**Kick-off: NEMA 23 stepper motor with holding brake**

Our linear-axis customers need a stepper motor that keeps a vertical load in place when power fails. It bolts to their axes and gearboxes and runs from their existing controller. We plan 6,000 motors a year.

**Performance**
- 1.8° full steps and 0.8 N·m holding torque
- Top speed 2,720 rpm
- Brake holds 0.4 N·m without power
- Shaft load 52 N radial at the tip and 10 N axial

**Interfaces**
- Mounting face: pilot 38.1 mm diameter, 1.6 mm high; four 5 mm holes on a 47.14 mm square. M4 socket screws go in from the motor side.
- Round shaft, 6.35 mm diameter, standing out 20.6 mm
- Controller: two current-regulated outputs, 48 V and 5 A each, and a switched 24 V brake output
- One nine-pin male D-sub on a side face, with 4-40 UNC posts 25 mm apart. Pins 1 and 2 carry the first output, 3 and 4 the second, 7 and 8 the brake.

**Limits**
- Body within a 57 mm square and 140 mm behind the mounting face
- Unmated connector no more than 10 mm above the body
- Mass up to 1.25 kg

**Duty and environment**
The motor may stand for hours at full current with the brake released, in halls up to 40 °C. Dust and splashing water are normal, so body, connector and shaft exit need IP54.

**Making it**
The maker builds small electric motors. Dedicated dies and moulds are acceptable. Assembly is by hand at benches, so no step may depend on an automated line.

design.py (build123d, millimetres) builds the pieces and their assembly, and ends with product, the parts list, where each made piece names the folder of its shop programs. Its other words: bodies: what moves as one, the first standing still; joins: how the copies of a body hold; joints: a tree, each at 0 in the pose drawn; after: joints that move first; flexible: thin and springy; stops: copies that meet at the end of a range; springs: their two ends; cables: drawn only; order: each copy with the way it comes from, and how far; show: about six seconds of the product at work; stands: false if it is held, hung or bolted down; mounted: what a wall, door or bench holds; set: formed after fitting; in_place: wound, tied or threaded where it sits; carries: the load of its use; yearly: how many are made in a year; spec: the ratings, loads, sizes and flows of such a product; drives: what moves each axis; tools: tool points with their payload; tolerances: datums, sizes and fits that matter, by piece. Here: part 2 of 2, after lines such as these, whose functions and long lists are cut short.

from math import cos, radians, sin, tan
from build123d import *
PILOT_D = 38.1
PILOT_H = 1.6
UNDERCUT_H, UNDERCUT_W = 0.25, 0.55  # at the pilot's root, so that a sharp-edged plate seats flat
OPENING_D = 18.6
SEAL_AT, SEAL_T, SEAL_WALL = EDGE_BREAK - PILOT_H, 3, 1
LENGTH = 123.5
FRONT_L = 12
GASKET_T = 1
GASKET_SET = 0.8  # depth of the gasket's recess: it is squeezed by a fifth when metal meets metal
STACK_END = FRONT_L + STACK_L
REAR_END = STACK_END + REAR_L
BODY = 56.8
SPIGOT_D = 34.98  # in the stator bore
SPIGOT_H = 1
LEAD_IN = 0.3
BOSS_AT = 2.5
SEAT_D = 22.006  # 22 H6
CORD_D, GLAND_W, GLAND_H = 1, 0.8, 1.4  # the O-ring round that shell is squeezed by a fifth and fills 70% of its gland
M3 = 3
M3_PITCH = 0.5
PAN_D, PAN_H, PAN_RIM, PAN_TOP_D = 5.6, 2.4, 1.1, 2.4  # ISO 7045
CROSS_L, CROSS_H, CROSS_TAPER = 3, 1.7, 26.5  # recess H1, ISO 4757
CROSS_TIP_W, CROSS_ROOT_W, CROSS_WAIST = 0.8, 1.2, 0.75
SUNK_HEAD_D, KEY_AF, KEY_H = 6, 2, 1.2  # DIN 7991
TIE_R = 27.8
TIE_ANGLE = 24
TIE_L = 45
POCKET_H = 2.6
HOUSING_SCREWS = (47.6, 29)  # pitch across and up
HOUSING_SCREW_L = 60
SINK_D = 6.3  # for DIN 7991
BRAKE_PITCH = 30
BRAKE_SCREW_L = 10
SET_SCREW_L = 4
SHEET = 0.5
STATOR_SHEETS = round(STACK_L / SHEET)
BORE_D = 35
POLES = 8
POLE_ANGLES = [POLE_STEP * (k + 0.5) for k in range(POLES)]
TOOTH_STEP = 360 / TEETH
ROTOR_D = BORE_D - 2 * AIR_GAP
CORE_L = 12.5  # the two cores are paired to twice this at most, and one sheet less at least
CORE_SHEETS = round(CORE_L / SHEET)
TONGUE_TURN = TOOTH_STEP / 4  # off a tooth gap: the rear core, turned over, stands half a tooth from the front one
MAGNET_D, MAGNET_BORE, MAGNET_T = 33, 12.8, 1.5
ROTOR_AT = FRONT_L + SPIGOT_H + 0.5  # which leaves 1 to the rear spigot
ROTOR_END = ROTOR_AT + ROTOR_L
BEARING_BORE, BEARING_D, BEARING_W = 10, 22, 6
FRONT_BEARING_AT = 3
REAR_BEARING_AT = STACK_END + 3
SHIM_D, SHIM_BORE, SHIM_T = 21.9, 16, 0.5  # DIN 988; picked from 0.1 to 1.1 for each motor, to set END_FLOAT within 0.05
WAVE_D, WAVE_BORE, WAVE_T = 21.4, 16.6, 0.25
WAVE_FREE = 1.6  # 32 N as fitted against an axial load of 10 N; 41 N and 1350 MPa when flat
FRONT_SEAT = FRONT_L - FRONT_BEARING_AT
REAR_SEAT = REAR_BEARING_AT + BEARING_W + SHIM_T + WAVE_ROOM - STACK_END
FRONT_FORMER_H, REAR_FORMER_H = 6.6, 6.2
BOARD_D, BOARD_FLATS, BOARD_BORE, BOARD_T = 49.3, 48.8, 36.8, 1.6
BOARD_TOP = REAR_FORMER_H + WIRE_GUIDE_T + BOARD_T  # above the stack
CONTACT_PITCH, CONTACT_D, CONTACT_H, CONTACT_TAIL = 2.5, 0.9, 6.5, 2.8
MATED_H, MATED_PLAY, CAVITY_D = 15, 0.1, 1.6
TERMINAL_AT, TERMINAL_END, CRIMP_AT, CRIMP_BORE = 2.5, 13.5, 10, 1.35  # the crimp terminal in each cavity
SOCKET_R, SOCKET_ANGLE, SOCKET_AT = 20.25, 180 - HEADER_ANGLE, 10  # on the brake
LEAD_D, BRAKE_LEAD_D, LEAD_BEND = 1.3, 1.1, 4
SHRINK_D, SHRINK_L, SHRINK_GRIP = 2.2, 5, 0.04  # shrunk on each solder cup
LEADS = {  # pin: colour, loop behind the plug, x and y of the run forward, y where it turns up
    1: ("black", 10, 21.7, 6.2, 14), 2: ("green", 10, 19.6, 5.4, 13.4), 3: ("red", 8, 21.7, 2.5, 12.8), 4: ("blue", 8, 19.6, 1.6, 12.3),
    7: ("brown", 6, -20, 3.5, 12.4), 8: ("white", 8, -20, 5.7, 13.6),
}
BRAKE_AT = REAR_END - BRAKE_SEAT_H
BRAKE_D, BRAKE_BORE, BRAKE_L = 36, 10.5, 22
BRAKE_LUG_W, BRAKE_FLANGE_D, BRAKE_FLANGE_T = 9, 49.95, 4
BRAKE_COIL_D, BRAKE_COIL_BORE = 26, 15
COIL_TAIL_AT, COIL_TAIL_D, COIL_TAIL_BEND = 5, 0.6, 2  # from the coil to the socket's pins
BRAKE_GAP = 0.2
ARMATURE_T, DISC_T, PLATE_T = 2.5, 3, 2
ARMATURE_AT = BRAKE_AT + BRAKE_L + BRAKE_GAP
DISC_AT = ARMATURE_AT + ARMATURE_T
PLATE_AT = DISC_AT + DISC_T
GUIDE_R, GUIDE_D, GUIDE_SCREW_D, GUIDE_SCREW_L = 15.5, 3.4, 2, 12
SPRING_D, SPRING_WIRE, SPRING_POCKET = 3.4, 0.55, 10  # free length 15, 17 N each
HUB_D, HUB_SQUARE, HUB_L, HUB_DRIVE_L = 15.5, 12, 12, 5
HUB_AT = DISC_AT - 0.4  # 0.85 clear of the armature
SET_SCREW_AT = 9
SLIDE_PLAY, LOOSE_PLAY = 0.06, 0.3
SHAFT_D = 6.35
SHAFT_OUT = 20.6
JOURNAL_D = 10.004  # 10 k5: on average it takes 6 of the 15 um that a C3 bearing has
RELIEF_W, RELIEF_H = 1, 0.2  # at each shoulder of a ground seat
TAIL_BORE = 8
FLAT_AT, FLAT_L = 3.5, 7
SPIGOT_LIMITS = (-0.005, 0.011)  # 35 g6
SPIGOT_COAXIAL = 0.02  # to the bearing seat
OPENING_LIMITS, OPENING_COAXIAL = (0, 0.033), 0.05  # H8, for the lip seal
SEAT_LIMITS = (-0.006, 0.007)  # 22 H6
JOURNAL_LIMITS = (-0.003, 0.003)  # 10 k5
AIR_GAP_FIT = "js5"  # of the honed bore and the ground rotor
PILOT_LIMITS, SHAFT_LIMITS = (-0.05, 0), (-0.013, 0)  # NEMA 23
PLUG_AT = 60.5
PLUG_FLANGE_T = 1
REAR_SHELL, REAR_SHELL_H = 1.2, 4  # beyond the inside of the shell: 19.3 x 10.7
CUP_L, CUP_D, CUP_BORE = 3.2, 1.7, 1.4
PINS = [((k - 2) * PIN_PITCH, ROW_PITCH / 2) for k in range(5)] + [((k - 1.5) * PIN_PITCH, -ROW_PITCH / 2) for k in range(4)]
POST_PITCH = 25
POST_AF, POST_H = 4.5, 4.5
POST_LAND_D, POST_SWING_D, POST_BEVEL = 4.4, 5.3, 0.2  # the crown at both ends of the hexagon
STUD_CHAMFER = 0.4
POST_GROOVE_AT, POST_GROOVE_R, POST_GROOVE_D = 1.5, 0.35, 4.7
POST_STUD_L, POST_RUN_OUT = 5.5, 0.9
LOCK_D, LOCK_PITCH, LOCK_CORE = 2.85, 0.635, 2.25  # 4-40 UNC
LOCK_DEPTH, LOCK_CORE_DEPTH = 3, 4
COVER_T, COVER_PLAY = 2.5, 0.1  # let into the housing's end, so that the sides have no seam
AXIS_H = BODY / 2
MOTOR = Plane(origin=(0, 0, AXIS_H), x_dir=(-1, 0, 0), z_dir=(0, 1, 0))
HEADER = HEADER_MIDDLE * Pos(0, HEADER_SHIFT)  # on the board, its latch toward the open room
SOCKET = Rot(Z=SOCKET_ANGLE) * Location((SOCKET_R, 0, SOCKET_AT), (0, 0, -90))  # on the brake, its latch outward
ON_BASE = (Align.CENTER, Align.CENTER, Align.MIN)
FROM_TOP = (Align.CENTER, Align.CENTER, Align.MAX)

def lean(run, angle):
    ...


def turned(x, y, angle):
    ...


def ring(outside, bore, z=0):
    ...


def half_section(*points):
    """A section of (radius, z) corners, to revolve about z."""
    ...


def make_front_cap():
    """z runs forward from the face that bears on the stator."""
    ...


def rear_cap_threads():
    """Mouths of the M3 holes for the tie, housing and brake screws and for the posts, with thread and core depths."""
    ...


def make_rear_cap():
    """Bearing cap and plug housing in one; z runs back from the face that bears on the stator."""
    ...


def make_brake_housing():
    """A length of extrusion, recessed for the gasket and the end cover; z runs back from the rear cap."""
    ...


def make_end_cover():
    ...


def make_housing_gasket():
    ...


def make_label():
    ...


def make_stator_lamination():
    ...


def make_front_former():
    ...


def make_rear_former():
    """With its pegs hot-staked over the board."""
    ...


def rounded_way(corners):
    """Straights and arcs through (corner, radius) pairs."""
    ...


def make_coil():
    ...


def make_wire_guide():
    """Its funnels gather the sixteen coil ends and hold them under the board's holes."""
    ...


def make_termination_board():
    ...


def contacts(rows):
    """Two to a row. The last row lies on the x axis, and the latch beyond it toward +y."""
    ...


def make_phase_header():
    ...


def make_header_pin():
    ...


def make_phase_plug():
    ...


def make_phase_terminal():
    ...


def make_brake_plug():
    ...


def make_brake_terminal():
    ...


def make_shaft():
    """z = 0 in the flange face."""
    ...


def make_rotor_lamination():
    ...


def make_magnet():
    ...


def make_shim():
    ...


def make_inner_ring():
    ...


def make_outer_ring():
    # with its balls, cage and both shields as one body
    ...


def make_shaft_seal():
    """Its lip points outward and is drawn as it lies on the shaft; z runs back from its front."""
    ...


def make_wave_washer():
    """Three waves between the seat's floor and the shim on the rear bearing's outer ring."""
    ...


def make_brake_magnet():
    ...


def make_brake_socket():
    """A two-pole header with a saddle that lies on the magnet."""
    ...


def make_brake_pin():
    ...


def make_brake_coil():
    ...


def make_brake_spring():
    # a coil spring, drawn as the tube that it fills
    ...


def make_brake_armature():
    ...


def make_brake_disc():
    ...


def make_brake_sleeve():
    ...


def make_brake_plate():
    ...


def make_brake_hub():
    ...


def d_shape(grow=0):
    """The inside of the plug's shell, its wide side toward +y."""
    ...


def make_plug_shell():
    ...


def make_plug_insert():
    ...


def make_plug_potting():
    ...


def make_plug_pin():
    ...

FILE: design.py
def make_shrink_sleeve():
    with BuildPart() as sleeve:
        extrude(ring(SHRINK_D, CUP_D - SHRINK_GRIP), amount=SHRINK_L)
    return sleeve.part


def make_plug_gasket():
    """An O-ring, as it lies stretched round the plug's rear shell."""
    way = d_shape(REAR_SHELL + GLAND_W / 2).wire()
    with BuildPart() as gasket:
        with BuildSketch(Plane(origin=way @ 0, z_dir=way % 0)):
            Circle(CORD_D / 2)
        sweep(path=way)
    return gasket.part


def make_locking_post():
    land, swing = POST_LAND_D / 2, POST_SWING_D / 2
    with BuildPart() as post:
        with BuildSketch():
            RegularPolygon(POST_AF / 2, 6, major_radius=False)
        extrude(amount=POST_H)
        crowned = half_section((0, 0), (land, 0), (swing, POST_BEVEL), (swing, POST_H - POST_BEVEL), (land, POST_H), (0, POST_H))
        revolve(crowned, Axis.Z, mode=Mode.INTERSECT)
        with Locations((0, 0, POST_GROOVE_AT)):
            Torus(POST_GROOVE_D / 2 + POST_GROOVE_R, POST_GROOVE_R, mode=Mode.SUBTRACT)
        Cylinder(M3 / 2, POST_STUD_L, align=FROM_TOP)
        chamfer(post.edges().sort_by(Axis.Z)[0], STUD_CHAMFER)
        with Locations((0, 0, POST_H)):
            Hole(LOCK_CORE / 2, LOCK_CORE_DEPTH)
            Hole(LOCK_D / 2, LOCK_DEPTH)
    return post.part


# ---------------------------------------------------------------- screws

def shank(d, length):
    return half_section((0, 0), (d / 2, 0), (d / 2, 0.12 * d - length), (0.38 * d, -length), (0, -length))


def socket(across, z):
    with BuildSketch(Plane.XY.offset(z)) as sketch:
        RegularPolygon(across / 2, 6, major_radius=False)
    return sketch.sketch


def cross_recess():
    """Four wings that taper toward the floor; the mouth lies at z = 0."""
    wing = [(CROSS_WAIST, -CROSS_ROOT_W / 2), (CROSS_L / 2, -CROSS_TIP_W / 2), (CROSS_L / 2, CROSS_TIP_W / 2), (CROSS_WAIST, CROSS_ROOT_W / 2)]
    with BuildPart() as recess:
        with BuildSketch():
            Polygon(*[turned(x, y, angle) for angle in range(0, 360, 90) for x, y in wing], align=None)
        with BuildSketch(Plane.XY.offset(-CROSS_H)):
            shrunk = 1 - 2 * lean(CROSS_H, CROSS_TAPER) / CROSS_L
            Polygon(*[turned(shrunk * x, shrunk * y, angle) for angle in range(0, 360, 90) for x, y in wing], align=None)
        loft(ruled=True)
    return recess.part


def make_tie_screw():
    with BuildPart() as screw:
        with BuildSketch(Plane.XZ):
            with BuildLine():
                crown = RadiusArc((PAN_D / 2, PAN_RIM), (PAN_TOP_D / 2, PAN_H), -PAN_H)
                Polyline(crown @ 1, (0, PAN_H), (0, 0), (PAN_D / 2, 0), crown @ 0)
            make_face()
        revolve(axis=Axis.Z)
        revolve(shank(M3, TIE_L), Axis.Z)
        add(Pos(Z=PAN_H) * cross_recess(), mode=Mode.SUBTRACT)
    return screw.part


def make_housing_screw():
    with BuildPart() as screw:
        revolve(shank(M3, HOUSING_SCREW_L), Axis.Z)
        revolve(half_section((0, -SINK_D / 2), (SUNK_HEAD_D / 2, (SUNK_HEAD_D - SINK_D) / 2), (SUNK_HEAD_D / 2, 0), (0, 0)), Axis.Z)
        extrude(socket(KEY_AF, 0), amount=-KEY_H, mode=Mode.SUBTRACT)
    return screw.part


def cap_screw(d, length, head_d, key):
    """ISO 4762."""
    with BuildPart() as screw:
        Cylinder(head_d / 2, d, align=ON_BASE)
        chamfer(screw.edges().sort_by(Axis.Z)[-1], d / 10)
        revolve(shank(d, length), Axis.Z)
        extrude(socket(key, d), amount=-0.55 * d, mode=Mode.SUBTRACT)
    return screw.part


def make_brake_screw():
    return cap_screw(M3, BRAKE_SCREW_L, 5.5, 2.5)


def make_plate_screw():
    return cap_screw(GUIDE_SCREW_D, GUIDE_SCREW_L, 3.8, 1.5)


def make_set_screw():
    """ISO 4026 M3."""
    with BuildPart() as screw:
        revolve(shank(M3, SET_SCREW_L), Axis.Z)
        extrude(socket(1.5, 0), amount=-1.6, mode=Mode.SUBTRACT)
    return screw.part


# ---------------------------------------------------------------- places and leads

def at(z, turn=0):
    """On the axis, z behind the flange face, looking back."""
    return MOTOR.location * Location((0, 0, z), (0, 0, turn))


def forward(z):
    return at(z) * Rot(0, 180, 0)


def on_plug(x=0, y=0, z=0):
    """From the middle of the underside of the plug's flange."""
    return Location((x, PLUG_AT + y, BODY + z))


def world(x, y, z):
    return MOTOR.from_local_coords((x, y, z))


def cup(pin):
    """The bottom of a pin's solder cup, in the motor's frame."""
    return MOTOR.to_local_coords(on_plug(*PINS[pin - 1], -REAR_SHELL_H - CUP_L / 2).position)


def cable(corners, d, bend, colour):
    way = rounded_way([(world(*corner), bend) for corner in corners])
    count = round(1.6 * way.length / bend)
    return {"d": d, "finish": f"{colour} plastic", "through": [["stator", list(way @ (k / count)), list(way % (k / count))] for k in range(count + 1)]}


def lead(pin, contact, d):
    """From a crimp terminal of an inner plug to a solder cup of the D-sub plug."""
    (colour, loop, run_x, run_y, rise), (x, y, z), end = LEADS[pin], contact.position, cup(pin)
    turn = z + MATED_H + loop
    return cable([(x, y, z + CRIMP_AT), (x, y, turn), (run_x, run_y, turn), (run_x, run_y, end.Z), (end.X, rise, end.Z), end], d, LEAD_BEND, colour)


def coil_tail(contact):
    """From a pin of the brake's socket through the magnet's wall to its coil."""
    drop, inward = COIL_TAIL_AT - SOCKET_AT, BRAKE_COIL_D / 2 - LOOSE_PLAY - SOCKET_R
    corners = [(contact * Pos(0, y, z)).position for y, z in ((0, -CONTACT_TAIL), (0, drop), (inward, drop))]
    return cable(corners, COIL_TAIL_D, COIL_TAIL_BEND, "yellow")


def m3_thread(start, end, male=False):
    return {"male": male, "d": M3, "pitch": M3_PITCH, "from": list(start), "to": list(end)}


def limited(d, z, size, angle=0, **more):
    """A point on a round face about a piece's axis, with that face's limits."""
    return {"at": [*turned(d / 2, 0, angle), z], "size": size, **more}


def cap_tolerances(seat, *more):
    """The spigot runs true to the bearing seat, which is the cap's datum."""
    return {"features": [limited(SEAT_D, (BOSS_AT + seat) / 2, SEAT_LIMITS),
                         limited(SPIGOT_D, (LEAD_IN - SPIGOT_H) / 2, SPIGOT_LIMITS, position=SPIGOT_COAXIAL), *more]}


def copies(name, count, first=1):
    return [f"{name}-{k}" for k in range(first, first + count)]


PHASE_CONTACTS = [Pos(Z=STACK_END + BOARD_TOP) * HEADER * spot for spot in contacts(2)]
BRAKE_CONTACTS = [Pos(Z=BRAKE_AT) * SOCKET * spot for spot in contacts(1)]

if __name__ == "__main__":
    stator_sheet, rotor_sheet, coil = make_stator_lamination(), make_rotor_lamination(), make_coil()
    inner_ring, outer_ring, pin, post = make_inner_ring(), make_outer_ring(), make_plug_pin(), make_locking_post()
    tie_screw, brake_screw, plate_screw, housing_screw = make_tie_screw(), make_brake_screw(), make_plate_screw(), make_housing_screw()
    spring, sleeve, shrink = make_brake_spring(), make_brake_sleeve(), make_shrink_sleeve()
    header_pin, brake_pin, phase_terminal, brake_terminal = make_header_pin(), make_brake_pin(), make_phase_terminal(), make_brake_terminal()
    squeeze = (GASKET_T - GASKET_SET) / 2
    assembly = Compound(children=[
        forward(FRONT_L) * make_front_cap(),  # Front cap-1
        at(SEAL_AT) * make_shaft_seal(),  # Shaft seal-1
        *[at(FRONT_L + k * SHEET) * stator_sheet for k in range(STATOR_SHEETS)],  # Stator lamination
        forward(FRONT_L) * make_front_former(),  # Front former-1
        at(STACK_END) * make_rear_former(),  # Rear former-1
        *[at(FRONT_L, angle) * coil for angle in POLE_ANGLES],  # Coil
        at(STACK_END + REAR_FORMER_H) * make_wire_guide(),  # Wire guide-1
        at(STACK_END + BOARD_TOP - BOARD_T) * make_termination_board(),  # Termination board-1
        at(STACK_END + BOARD_TOP) * HEADER * make_phase_header(),  # Phase header-1
        *[at(0) * contact * header_pin for contact in PHASE_CONTACTS],  # Header pin
        at(STACK_END + BOARD_TOP) * HEADER * make_phase_plug(),  # Phase plug-1
        *[at(0) * contact * phase_terminal for contact in PHASE_CONTACTS],  # Phase terminal
        at(STACK_END) * make_rear_cap(),  # Rear cap-1
        *[forward(POCKET_H) * spot * tie_screw for spot in PolarLocations(TIE_R, 4, -TIE_ANGLE, rotate=False)],  # Tie screw
        at(0) * make_shaft(),  # Shaft-1
        *[at(ROTOR_AT + k * SHEET) * rotor_sheet for k in range(CORE_SHEETS)],  # Rotor lamination
        at(ROTOR_AT + CORE_L) * make_magnet(),  # Magnet-1
        *[forward(ROTOR_END - k * SHEET) * rotor_sheet for k in reversed(range(CORE_SHEETS))],  # Rotor lamination
        *[at(z) * inner_ring for z in (FRONT_BEARING_AT, REAR_BEARING_AT)],  # Bearing inner ring
        *[at(z) * outer_ring for z in (FRONT_BEARING_AT, REAR_BEARING_AT)],  # Bearing outer ring
        at(REAR_BEARING_AT + BEARING_W) * make_shim(),  # Shim-1
        forward(STACK_END + REAR_SEAT) * make_wave_washer(),  # Wave washer-1
        on_plug(z=-GLAND_H / 2) * make_plug_gasket(),  # Plug gasket-1
        on_plug() * make_plug_shell(),  # Plug shell-1
        on_plug() * make_plug_insert(),  # Plug insert-1
        on_plug() * make_plug_potting(),  # Plug potting-1
        *[on_plug(x, y) * pin for x, y in PINS],  # Plug pin
        *[on_plug(*PINS[k - 1], -REAR_SHELL_H - SHRINK_L) * shrink for k in LEADS],  # Shrink sleeve
        *[on_plug(z=PLUG_FLANGE_T) * spot * post for spot in GridLocations(POST_PITCH, 0, 2, 1)],  # Locking post
        at(BRAKE_AT) * make_brake_magnet(),  # Brake magnet-1
        at(BRAKE_AT + BRAKE_FLANGE_T) * make_brake_coil(),  # Brake coil-1
        at(BRAKE_AT) * SOCKET * make_brake_socket(),  # Brake socket-1
        *[at(0) * contact * brake_pin for contact in BRAKE_CONTACTS],  # Brake pin
        at(BRAKE_AT) * SOCKET * make_brake_plug(),  # Brake plug-1
        *[at(0) * contact * brake_terminal for contact in BRAKE_CONTACTS],  # Brake terminal
        *[at(BRAKE_AT + BRAKE_L - SPRING_POCKET) * spot * spring for spot in PolarLocations(GUIDE_R, 3, 60)],  # Brake spring
        at(ARMATURE_AT) * make_brake_armature(),  # Brake armature-1
        at(DISC_AT) * make_brake_disc(),  # Brake disc-1
        *[at(BRAKE_AT + BRAKE_L) * spot * sleeve for spot in PolarLocations(GUIDE_R, 3)],  # Brake sleeve
        at(PLATE_AT) * make_brake_plate(),  # Brake plate-1
        *[at(PLATE_AT + PLATE_T) * spot * plate_screw for spot in PolarLocations(GUIDE_R, 3)],  # Plate screw
        at(HUB_AT) * make_brake_hub(),  # Brake hub-1
        at(HUB_AT + SET_SCREW_AT) * Location((0, FLAT_AT + SET_SCREW_L, 0), (-90, 0, 0)) * make_set_screw(),  # Set screw-1
        *[at(BRAKE_AT + BRAKE_FLANGE_T) * spot * brake_screw for spot in GridLocations(BRAKE_PITCH, BRAKE_PITCH, 2, 2)],  # Brake screw
        at(REAR_END - squeeze) * make_housing_gasket(),  # Housing gasket-1
        at(REAR_END) * make_brake_housing(),  # Brake housing-1
        at(LENGTH - COVER_T) * make_end_cover(),  # End cover-1
        *[at(LENGTH) * spot * housing_screw for spot in GridLocations(*HOUSING_SCREWS, 2, 2)],  # Housing screw
        at(LENGTH) * make_label(),  # Label-1
    ])

FRONT, BACK, ABOVE, BELOW = [0, -1, 0], [0, 1, 0], [0, 0, 1], [0, 0, -1]
STATOR_STACK, ROTOR_STACK, COILS = copies("Stator lamination", STATOR_SHEETS), copies("Rotor lamination", 2 * CORE_SHEETS), copies("Coil", POLES)
FRONT_CORE, REAR_CORE = ROTOR_STACK[:CORE_SHEETS], ROTOR_STACK[CORE_SHEETS:]
BEARING = "ball bearing 6900-2Z/C3, 10 x 22 x 6"
BRAKE = "spring-applied holding brake 24 V 8 W 0.4 N m, 36 mm, with hub and two-pole socket"
PLUG = "sealed D-sub plug DE-9 male, IP67 unmated, one-piece shell, potted, solder cups, 7.5 A a pin"
PHASE_HEADER = "Nano-Fit vertical header, 2 x 2 poles, 6.5 A a pin"
PHASE_PLUG = "Nano-Fit receptacle with crimp terminals, 2 x 2 poles, 6.5 A a pin"
BRAKE_PLUG = "Nano-Fit receptacle with crimp terminals, 2 poles, 6.5 A a pin"

product = {
    "name": "NEMA 23 stepper motor with holding brake",
    "yearly": 6000,
    "pieces": {
        "Front cap": {"folder": "front_cap", "material": "aluminium A380", "finish": "aluminium"},
        "Rear cap": {"folder": "rear_cap", "material": "aluminium A380", "finish": "aluminium",
                     "threads": [m3_thread(spot.position, (spot * Pos(Z=-depth)).position) for spots, depth, _ in rear_cap_threads() for spot in spots]},
        "Stator lamination": {"folder": "stator_lamination", "material": "electrical steel M400-50A", "finish": "#dcdddf paint"},
        "Front former": {"folder": "front_former", "material": "PA6-GF30", "finish": "white plastic"},
        "Rear former": {"folder": "rear_former", "material": "PA6-GF30", "finish": "white plastic", "set": True},
        "Wire guide": {"folder": "wire_guide", "material": "PA6-GF30", "finish": "white plastic"},
        # soft enamelled wire: flexible while it is wound, then set by varnish; drawn without its enamel
        "Coil": {"folder": "coil", "material": "copper", "finish": "copper", "flexible": True},
        "Termination board": {"folder": "termination_board", "material": "FR4", "finish": "green plastic"},
        "Shaft": {"folder": "shaft", "material": "stainless steel 303", "finish": "stainless steel"},
        "Rotor lamination": {"folder": "rotor_lamination", "material": "electrical steel M400-50A", "finish": "steel"},
        "Housing gasket": {"folder": "housing_gasket", "material": "rubber NBR", "finish": "black rubber"},
        "Brake housing": {"folder": "brake_housing", "material": "aluminium 6063-T6", "finish": "aluminium"},
        "End cover": {"folder": "end_cover", "material": "aluminium 5052-H32", "finish": "aluminium"},
        "Label": {"folder": "label", "material": "PET", "finish": "light grey plastic"},
        "Magnet": {"bought": f"NdFeB ring magnet N38SH {MAGNET_D} x {MAGNET_BORE} x {MAGNET_T}, axial", "material": "NdFeB", "finish": "nickel", "grams": 8.2},
        "Bearing inner ring": {"bought": BEARING, "material": "bearing steel 100Cr6", "finish": "stainless steel", "grams": 3},
        "Bearing outer ring": {"bought": BEARING, "material": "bearing steel 100Cr6", "finish": "stainless steel", "grams": 7},
        "Shim": {"bought": f"shim ring DIN 988 {SHIM_BORE} x {BEARING_D} x {SHIM_T}", "material": "steel", "finish": "steel", "grams": 0.7},
        "Wave washer": {"bought": f"split wave washer for a 22 mm bearing, {WAVE_D} x {WAVE_BORE} x {WAVE_T}, free height {WAVE_FREE}",
                        "material": "spring steel", "finish": "blackened steel", "flexible": True, "grams": 0.3},
        "Shaft seal": {"bought": f"lip seal {SHAFT_D} x {OPENING_D} x {SEAL_T}, NBR over a steel ring, free lip 5.95, moulded to drawing",
                       "material": "rubber NBR", "finish": "black rubber", "grams": 0.6},
        "Tie screw": {"bought": f"ISO7045 M3x{TIE_L}", "finish": "zinc steel"},
        "Housing screw": {"bought": f"countersunk socket screw DIN 7991 M3x{HOUSING_SCREW_L}", "material": "steel", "finish": "zinc steel", "grams": 2.9,
                          "threads": [m3_thread([0, 0, -SUNK_HEAD_D], [0, 0, -HOUSING_SCREW_L], male=True)]},
        "Locking post": {"bought": "D-sub jack post, 4-40 UNC inside, M3 stud", "material": "steel", "finish": "zinc steel", "grams": 0.7,
                         "threads": [m3_thread([0, 0, -POST_RUN_OUT], [0, 0, -POST_STUD_L], male=True),
                                     {"male": False, "d": LOCK_D, "pitch": LOCK_PITCH, "from": [0, 0, POST_H], "to": [0, 0, POST_H - LOCK_DEPTH]}]},
        "Brake screw": {"bought": f"ISO4762 M3x{BRAKE_SCREW_L}"},
        "Set screw": {"bought": f"ISO4026 M3x{SET_SCREW_L}"},
        "Plug gasket": {"bought": f"O-ring 16 x {CORD_D}, NBR 70", "material": "rubber NBR", "finish": "black rubber", "grams": 0.05},
        "Plug shell": {"bought": PLUG, "material": "zinc", "finish": "zinc steel", "grams": 3.5},
        "Plug potting": {"bought": PLUG, "material": "epoxy resin", "finish": "black plastic", "grams": 0.4},
        "Plug insert": {"bought": PLUG, "material": "PBT-GF30 V0", "finish": "black plastic", "grams": 0.6},
        "Plug pin": {"bought": PLUG, "material": "brass", "finish": "brass", "grams": 0.1},
        "Shrink sleeve": {"bought": "heat-shrink sleeve 2.4/1.2, 5 long", "material": "LDPE", "finish": "black plastic", "grams": 0.01},
        "Phase header": {"bought": PHASE_HEADER, "material": "LCP", "finish": "black plastic", "grams": 0.3},
        "Header pin": {"bought": PHASE_HEADER, "material": "brass", "finish": "brass", "grams": 0.05},
        "Phase plug": {"bought": PHASE_PLUG, "material": "PA6 V0", "finish": "black plastic", "grams": 0.3},
        "Phase terminal": {"bought": PHASE_PLUG, "material": "brass", "finish": "brass", "grams": 0.1},
        "Brake plug": {"bought": BRAKE_PLUG, "material": "PA6 V0", "finish": "black plastic", "grams": 0.15},
        "Brake terminal": {"bought": BRAKE_PLUG, "material": "brass", "finish": "brass", "grams": 0.1},
        "Brake magnet": {"bought": BRAKE, "material": "steel", "finish": "zinc steel", "grams": 115},
        "Brake socket": {"bought": BRAKE, "material": "LCP", "finish": "black plastic", "grams": 0.3},
        "Brake pin": {"bought": BRAKE, "material": "brass", "finish": "brass", "grams": 0.05},
        "Brake coil": {"bought": BRAKE, "material": "copper", "finish": "copper", "grams": 32},
        "Brake spring": {"bought": BRAKE, "material": "spring steel", "finish": "steel", "grams": 0.3},
        "Brake armature": {"bought": BRAKE, "material": "steel", "finish": "blackened steel", "grams": 16},
        "Brake disc": {"bought": BRAKE, "material": "friction lining", "finish": "#6b5642 plastic", "grams": 2.5},
        "Brake sleeve": {"bought": BRAKE, "material": "steel", "finish": "steel", "grams": 0.3},
        "Brake plate": {"bought": BRAKE, "material": "steel", "finish": "zinc steel", "grams": 12},
        "Plate screw": {"bought": BRAKE, "material": "steel", "finish": "blackened steel", "grams": 0.4},
        "Brake hub": {"bought": "square drive hub of the holding brake, bore 8", "material": "steel", "finish": "blackened steel", "grams": 11,
                      "threads": [m3_thread([0, HUB_D / 2, SET_SCREW_AT], [0, TAIL_BORE / 2, SET_SCREW_AT])]},
    },
    "tolerances": {
        "Front cap": cap_tolerances(FRONT_SEAT, limited(PILOT_D, FRONT_L + (UNDERCUT_W + PILOT_H) / 2, PILOT_LIMITS),
                                    limited(OPENING_D, FRONT_L, OPENING_LIMITS, position=OPENING_COAXIAL)),
        "Rear cap": cap_tolerances(REAR_SEAT),
        "Stator lamination": {"features": [limited(BORE_D, SHEET / 2, AIR_GAP_FIT, POLE_ANGLES[0] + TOOTH_STEP / 2)]},
        "Rotor lamination": {"features": [limited(ROTOR_D, SHEET / 2, AIR_GAP_FIT, TONGUE_TURN)]},
        "Shaft": {"features": [limited(SHAFT_D, -SHAFT_OUT / 2, SHAFT_LIMITS),
                               *[limited(JOURNAL_D, z + BEARING_W / 2, JOURNAL_LIMITS) for z in (FRONT_BEARING_AT, REAR_BEARING_AT)]]},
    },
    "bodies": {
        "stator": ["Rear cap-1", "Front cap-1", "Shaft seal-1"],
        "rotor": ["Shaft-1", *ROTOR_STACK, "Magnet-1", *copies("Bearing inner ring", 2), "Brake hub-1", "Set screw-1", "Brake disc-1"],
        "armature": ["Brake armature-1"],
    },
    "joins": [
        *[[a, b, "weld"] for a, b in zip(STATOR_STACK, STATOR_STACK[1:])],  # laser seams along the four recesses
        *[[wire, "Termination board-1", "solder"] for wire in COILS + copies("Header pin", 4)],
        ["Rear former-1", "Termination board-1", "stake"],
        ["Phase plug-1", "Phase header-1", "snap"],
        ["Brake plug-1", "Brake socket-1", "snap"],
        # each core is a bonded pack, fixed on its seat with a retaining compound for 180 C; the tongues clock it and carry the torque
        *[[a, b, "glue"] for core in (FRONT_CORE, REAR_CORE) for a, b in zip(core, core[1:])],
        *[[sheet, "Shaft-1", "glue"] for sheet in ROTOR_STACK[round(RELIEF_W / SHEET):]],
        *[["Magnet-1", sheet, "glue"] for sheet in ROTOR_STACK[CORE_SHEETS - 1:CORE_SHEETS + 1]],
        *[[inner, "Shaft-1", "press"] for inner in copies("Bearing inner ring", 2)],
        *[[f"Shrink sleeve-{k}", f"Plug pin-{pin}", "press"] for k, pin in enumerate(LEADS, 1)],  # shrunk on with hot air
        ["Set screw-1", "Brake hub-1", "glue"],
        *[[screw, "Rear cap-1", "glue"] for screw in copies("Tie screw", 4) + copies("Brake screw", 4) + copies("Locking post", 2)],
        ["End cover-1", "Brake housing-1", "glue"],  # flange sealant on the ledge and round the screws' ports
        # the same sealant on both caps' stator faces and under the tie screws' heads
        *[[piece, "Front cap-1", "glue"] for piece in STATOR_STACK[:1] + copies("Tie screw", 4)],
        [STATOR_STACK[-1], "Rear cap-1", "glue"],
        ["Shaft seal-1", "Front cap-1", "press"],
        ["Label-1", "End cover-1", "glue"],  # self-adhesive
    ],
    "joints": [
        {"name": "shaft", "type": "hinge", "on": "stator", "moves": "rotor", "at": [0, 0, AXIS_H], "axis": FRONT, "after": {"brake release": BRAKE_GAP}},
        {"name": "brake release", "type": "slide", "on": "stator", "moves": "armature", "at": [0, ARMATURE_AT, AXIS_H], "axis": FRONT, "range": [0, BRAKE_GAP]},
    ],
    "stops": [
        {"joint": "brake release", "at": 0, "between": ["Brake armature-1", "Brake disc-1"]},
        {"joint": "brake release", "at": BRAKE_GAP, "between": ["Brake armature-1", "Brake magnet-1"]},
    ],
    "springs": [{"copy": f"Brake spring-{k + 1}",
                 "from": ["stator", list(world(*turned(GUIDE_R, 0, 60 + 120 * k), BRAKE_AT + BRAKE_L - SPRING_POCKET))],
                 "to": ["armature", list(world(*turned(GUIDE_R, 0, 60 + 120 * k), ARMATURE_AT))]} for k in range(3)],
    "drives": [{"joint": "shaft", "by": ["Stator lamination-15", "Rotor lamination-12"], "rated": 0.8, "peak": 0.8, "speed": 2720 * 6, "brake": True}],
    "tools": [{"on": "Shaft-1", "at": [0, -SHAFT_OUT, AXIS_H], "payload_kg": 5.3}],
    # Rails, all from the separate controller through the D-sub plug:
    #   phase A: H-bridge on 48 V, regulated to 5 A; pins 1 and 2, black and green leads, phase plug, board, coils 8, 2, 4, 6
    #   phase B: H-bridge on 48 V, regulated to 5 A; pins 3 and 4, red and blue leads, phase plug, board, coils 1, 5, 7, 3
    #   brake: switched 24 V output, 0.33 A; pins 7 and 8, brown and white leads, brake plug and socket, yellow tails, brake coil
    #   earth: cable screen, plug shell, locking posts, rear cap
    # Fuses and current limits are the controller's. Its stop circuit cuts all three rails, and the springs then close the brake.
    "cables": [
        *[lead(pin, contact, LEAD_D) for pin, contact in zip((1, 2, 3, 4), PHASE_CONTACTS)],
        *[lead(pin, contact, BRAKE_LEAD_D) for pin, contact in zip((7, 8), BRAKE_CONTACTS)],
        *[coil_tail(contact) for contact in BRAKE_CONTACTS],
    ],
    "order": [
        {"group": "board", "steps": [
            {"put": ["Termination board-1"]},
            {"put": ["Phase header-1", *copies("Header pin", 4)], "from": BACK, "travel": 10},
        ]},
        {"group": "wound stator", "steps": [
            # counted to length, and welded under a press that bears harder than the tie screws, so that the stack has settled;
            # then honed, and painted outside with its ends covered
            {"put": STATOR_STACK[:1]},
            *[{"put": [sheet], "from": BACK, "travel": 5} for sheet in STATOR_STACK[1:]],
            {"put": ["Front former-1"], "from": FRONT, "travel": 25},
            {"put": ["Rear former-1"], "from": BACK, "travel": 20},
            {"put": COILS, "in_place": "wound"},  # the winder then lifts the ends from their notches, cuts and strips them
            {"put": ["Wire guide-1"], "from": BACK, "travel": 20},
            {"put": ["@board"], "from": BACK, "travel": 30},  # staked, then soldered from the open side
        ]},
        {"group": "rotor", "steps": [
            {"put": ["Shaft-1"]},
            # each core slides on as one pack, the front one against the collar and the rear one turned over
            *[{"put": [sheet], "from": BACK, "travel": 95} for sheet in FRONT_CORE],
            {"put": ["Magnet-1"], "from": BACK, "travel": 85},
            *[{"put": [sheet], "from": BACK, "travel": 82} for sheet in REAR_CORE],
            # once the bond has cured, the teeth are ground to size between the shaft's centres, true to the journals within 0.01
            {"put": ["Bearing inner ring-1", "Bearing outer ring-1"], "from": FRONT, "travel": 40},
            {"put": ["Bearing inner ring-2", "Bearing outer ring-2"], "from": BACK, "travel": 70},
        ]},
        {"group": "front", "steps": [
            {"put": ["Front cap-1"]},
            {"put": ["Shaft seal-1"], "from": FRONT, "travel": 10},  # its lip greased
        ]},
        {"group": "harness", "steps": [
            # made on the bench, with its six leads and their two plugs
            {"put": ["Plug shell-1", "Plug insert-1", "Plug potting-1", *copies("Plug pin", len(PINS))]},
            {"put": copies("Shrink sleeve", len(LEADS)), "from": BELOW, "travel": 8},
            {"put": ["Plug gasket-1"], "from": BELOW, "travel": 12},
        ]},
        {"group": "housing", "steps": [
            {"put": ["Brake housing-1"]},
            {"put": ["End cover-1"], "from": BACK, "travel": 12},
            {"put": ["Housing gasket-1"], "from": FRONT, "travel": 12},
        ]},
        {"put": ["Rear cap-1"]},
        {"put": ["Wave washer-1"], "from": FRONT, "travel": 25},
        {"put": ["Shim-1"], "from": FRONT, "travel": 25},  # picked by the gauged lengths of the stack and of the rotor over its bearings
        {"put": ["@wound stator"], "from": FRONT, "travel": 60},  # its header passes through the bulkhead
        {"put": ["@rotor"], "from": FRONT, "travel": 165},  # not yet magnetised: that is done in the closed motor
        {"put": ["@front"], "from": FRONT, "travel": 255},  # the shaft's chamfered tip opens the lip
        {"put": copies("Tie screw", 4), "from": FRONT, "travel": 295},  # crosswise, 0.6 N m: 1000 N each
        {"put": ["@harness"], "from": ABOVE, "travel": 32},  # its plugs go first, through the window and out of the open rear
        {"put": copies("Locking post", 2), "from": ABOVE, "travel": 45},  # 0.4 N m
        {"put": ["Phase plug-1", *copies("Phase terminal", 4)], "from": BACK, "travel": 55},
        {"put": ["Brake magnet-1", "Brake coil-1", "Brake socket-1", *copies("Brake pin", 2), *copies("Brake spring", 3), "Brake armature-1",
                 "Brake disc-1", *copies("Brake sleeve", 3), "Brake plate-1", *copies("Plate screw", 3)], "from": BACK, "travel": 55},
        {"put": copies("Brake screw", 4), "from": BACK, "travel": 75},
        {"put": ["Brake hub-1"], "from": BACK, "travel": 75},
        {"put": ["Set screw-1"], "from": ABOVE, "travel": 30},
        {"put": ["Brake plug-1", *copies("Brake terminal", 2)], "from": BACK, "travel": 30},
        {"put": ["@housing"], "from": BACK, "travel": 125},
        {"put": copies("Housing screw", 4), "from": BACK, "travel": 190},  # 0.5 N m, until the rim bears
        {"put": ["Label-1"], "from": BACK, "travel": 150},
    ],
    "show": [
        {"move": {"brake release": BRAKE_GAP}, "seconds": 0.4},
        *[{"move": {"shaft": angle}, "seconds": 0.5} for angle in (90, 180, 270, 360)],
        {"move": {"shaft": 1080}, "seconds": 1.6, "steady": True},
        {"move": {"shaft": 0}, "seconds": 2},
        {"move": {"brake release": 0}, "seconds": 0.4},
    ],
    "carries": [{"on": ["Shaft-1"], "newtons": 52}, {"on": ["Shaft-1"], "newtons": 10, "way": BACK}],
    "stands": False,
    "mounted": ["Front cap-1"],
    "spec": {
        # volts: the controller's bus; watts: at standstill, 7.5 in the windings and 8 in the brake
        # ip: of the body with its sealed plug and the shaft's lip seal, still to be tested
        "size": [BODY, SHAFT_OUT + LENGTH, None], "grams": 1090, "volts": 48, "watts": 15.5, "ip": 54,
        "mates": [["Front cap-1", "NEMA 23"]],
        "loads": [{"on": "Shaft-1", "newtons": 52, "way": [0, 0, -1], "at": [0, -SHAFT_OUT, AXIS_H]}, {"joint": "shaft", "newton_metres": 0.8}],
    },
}
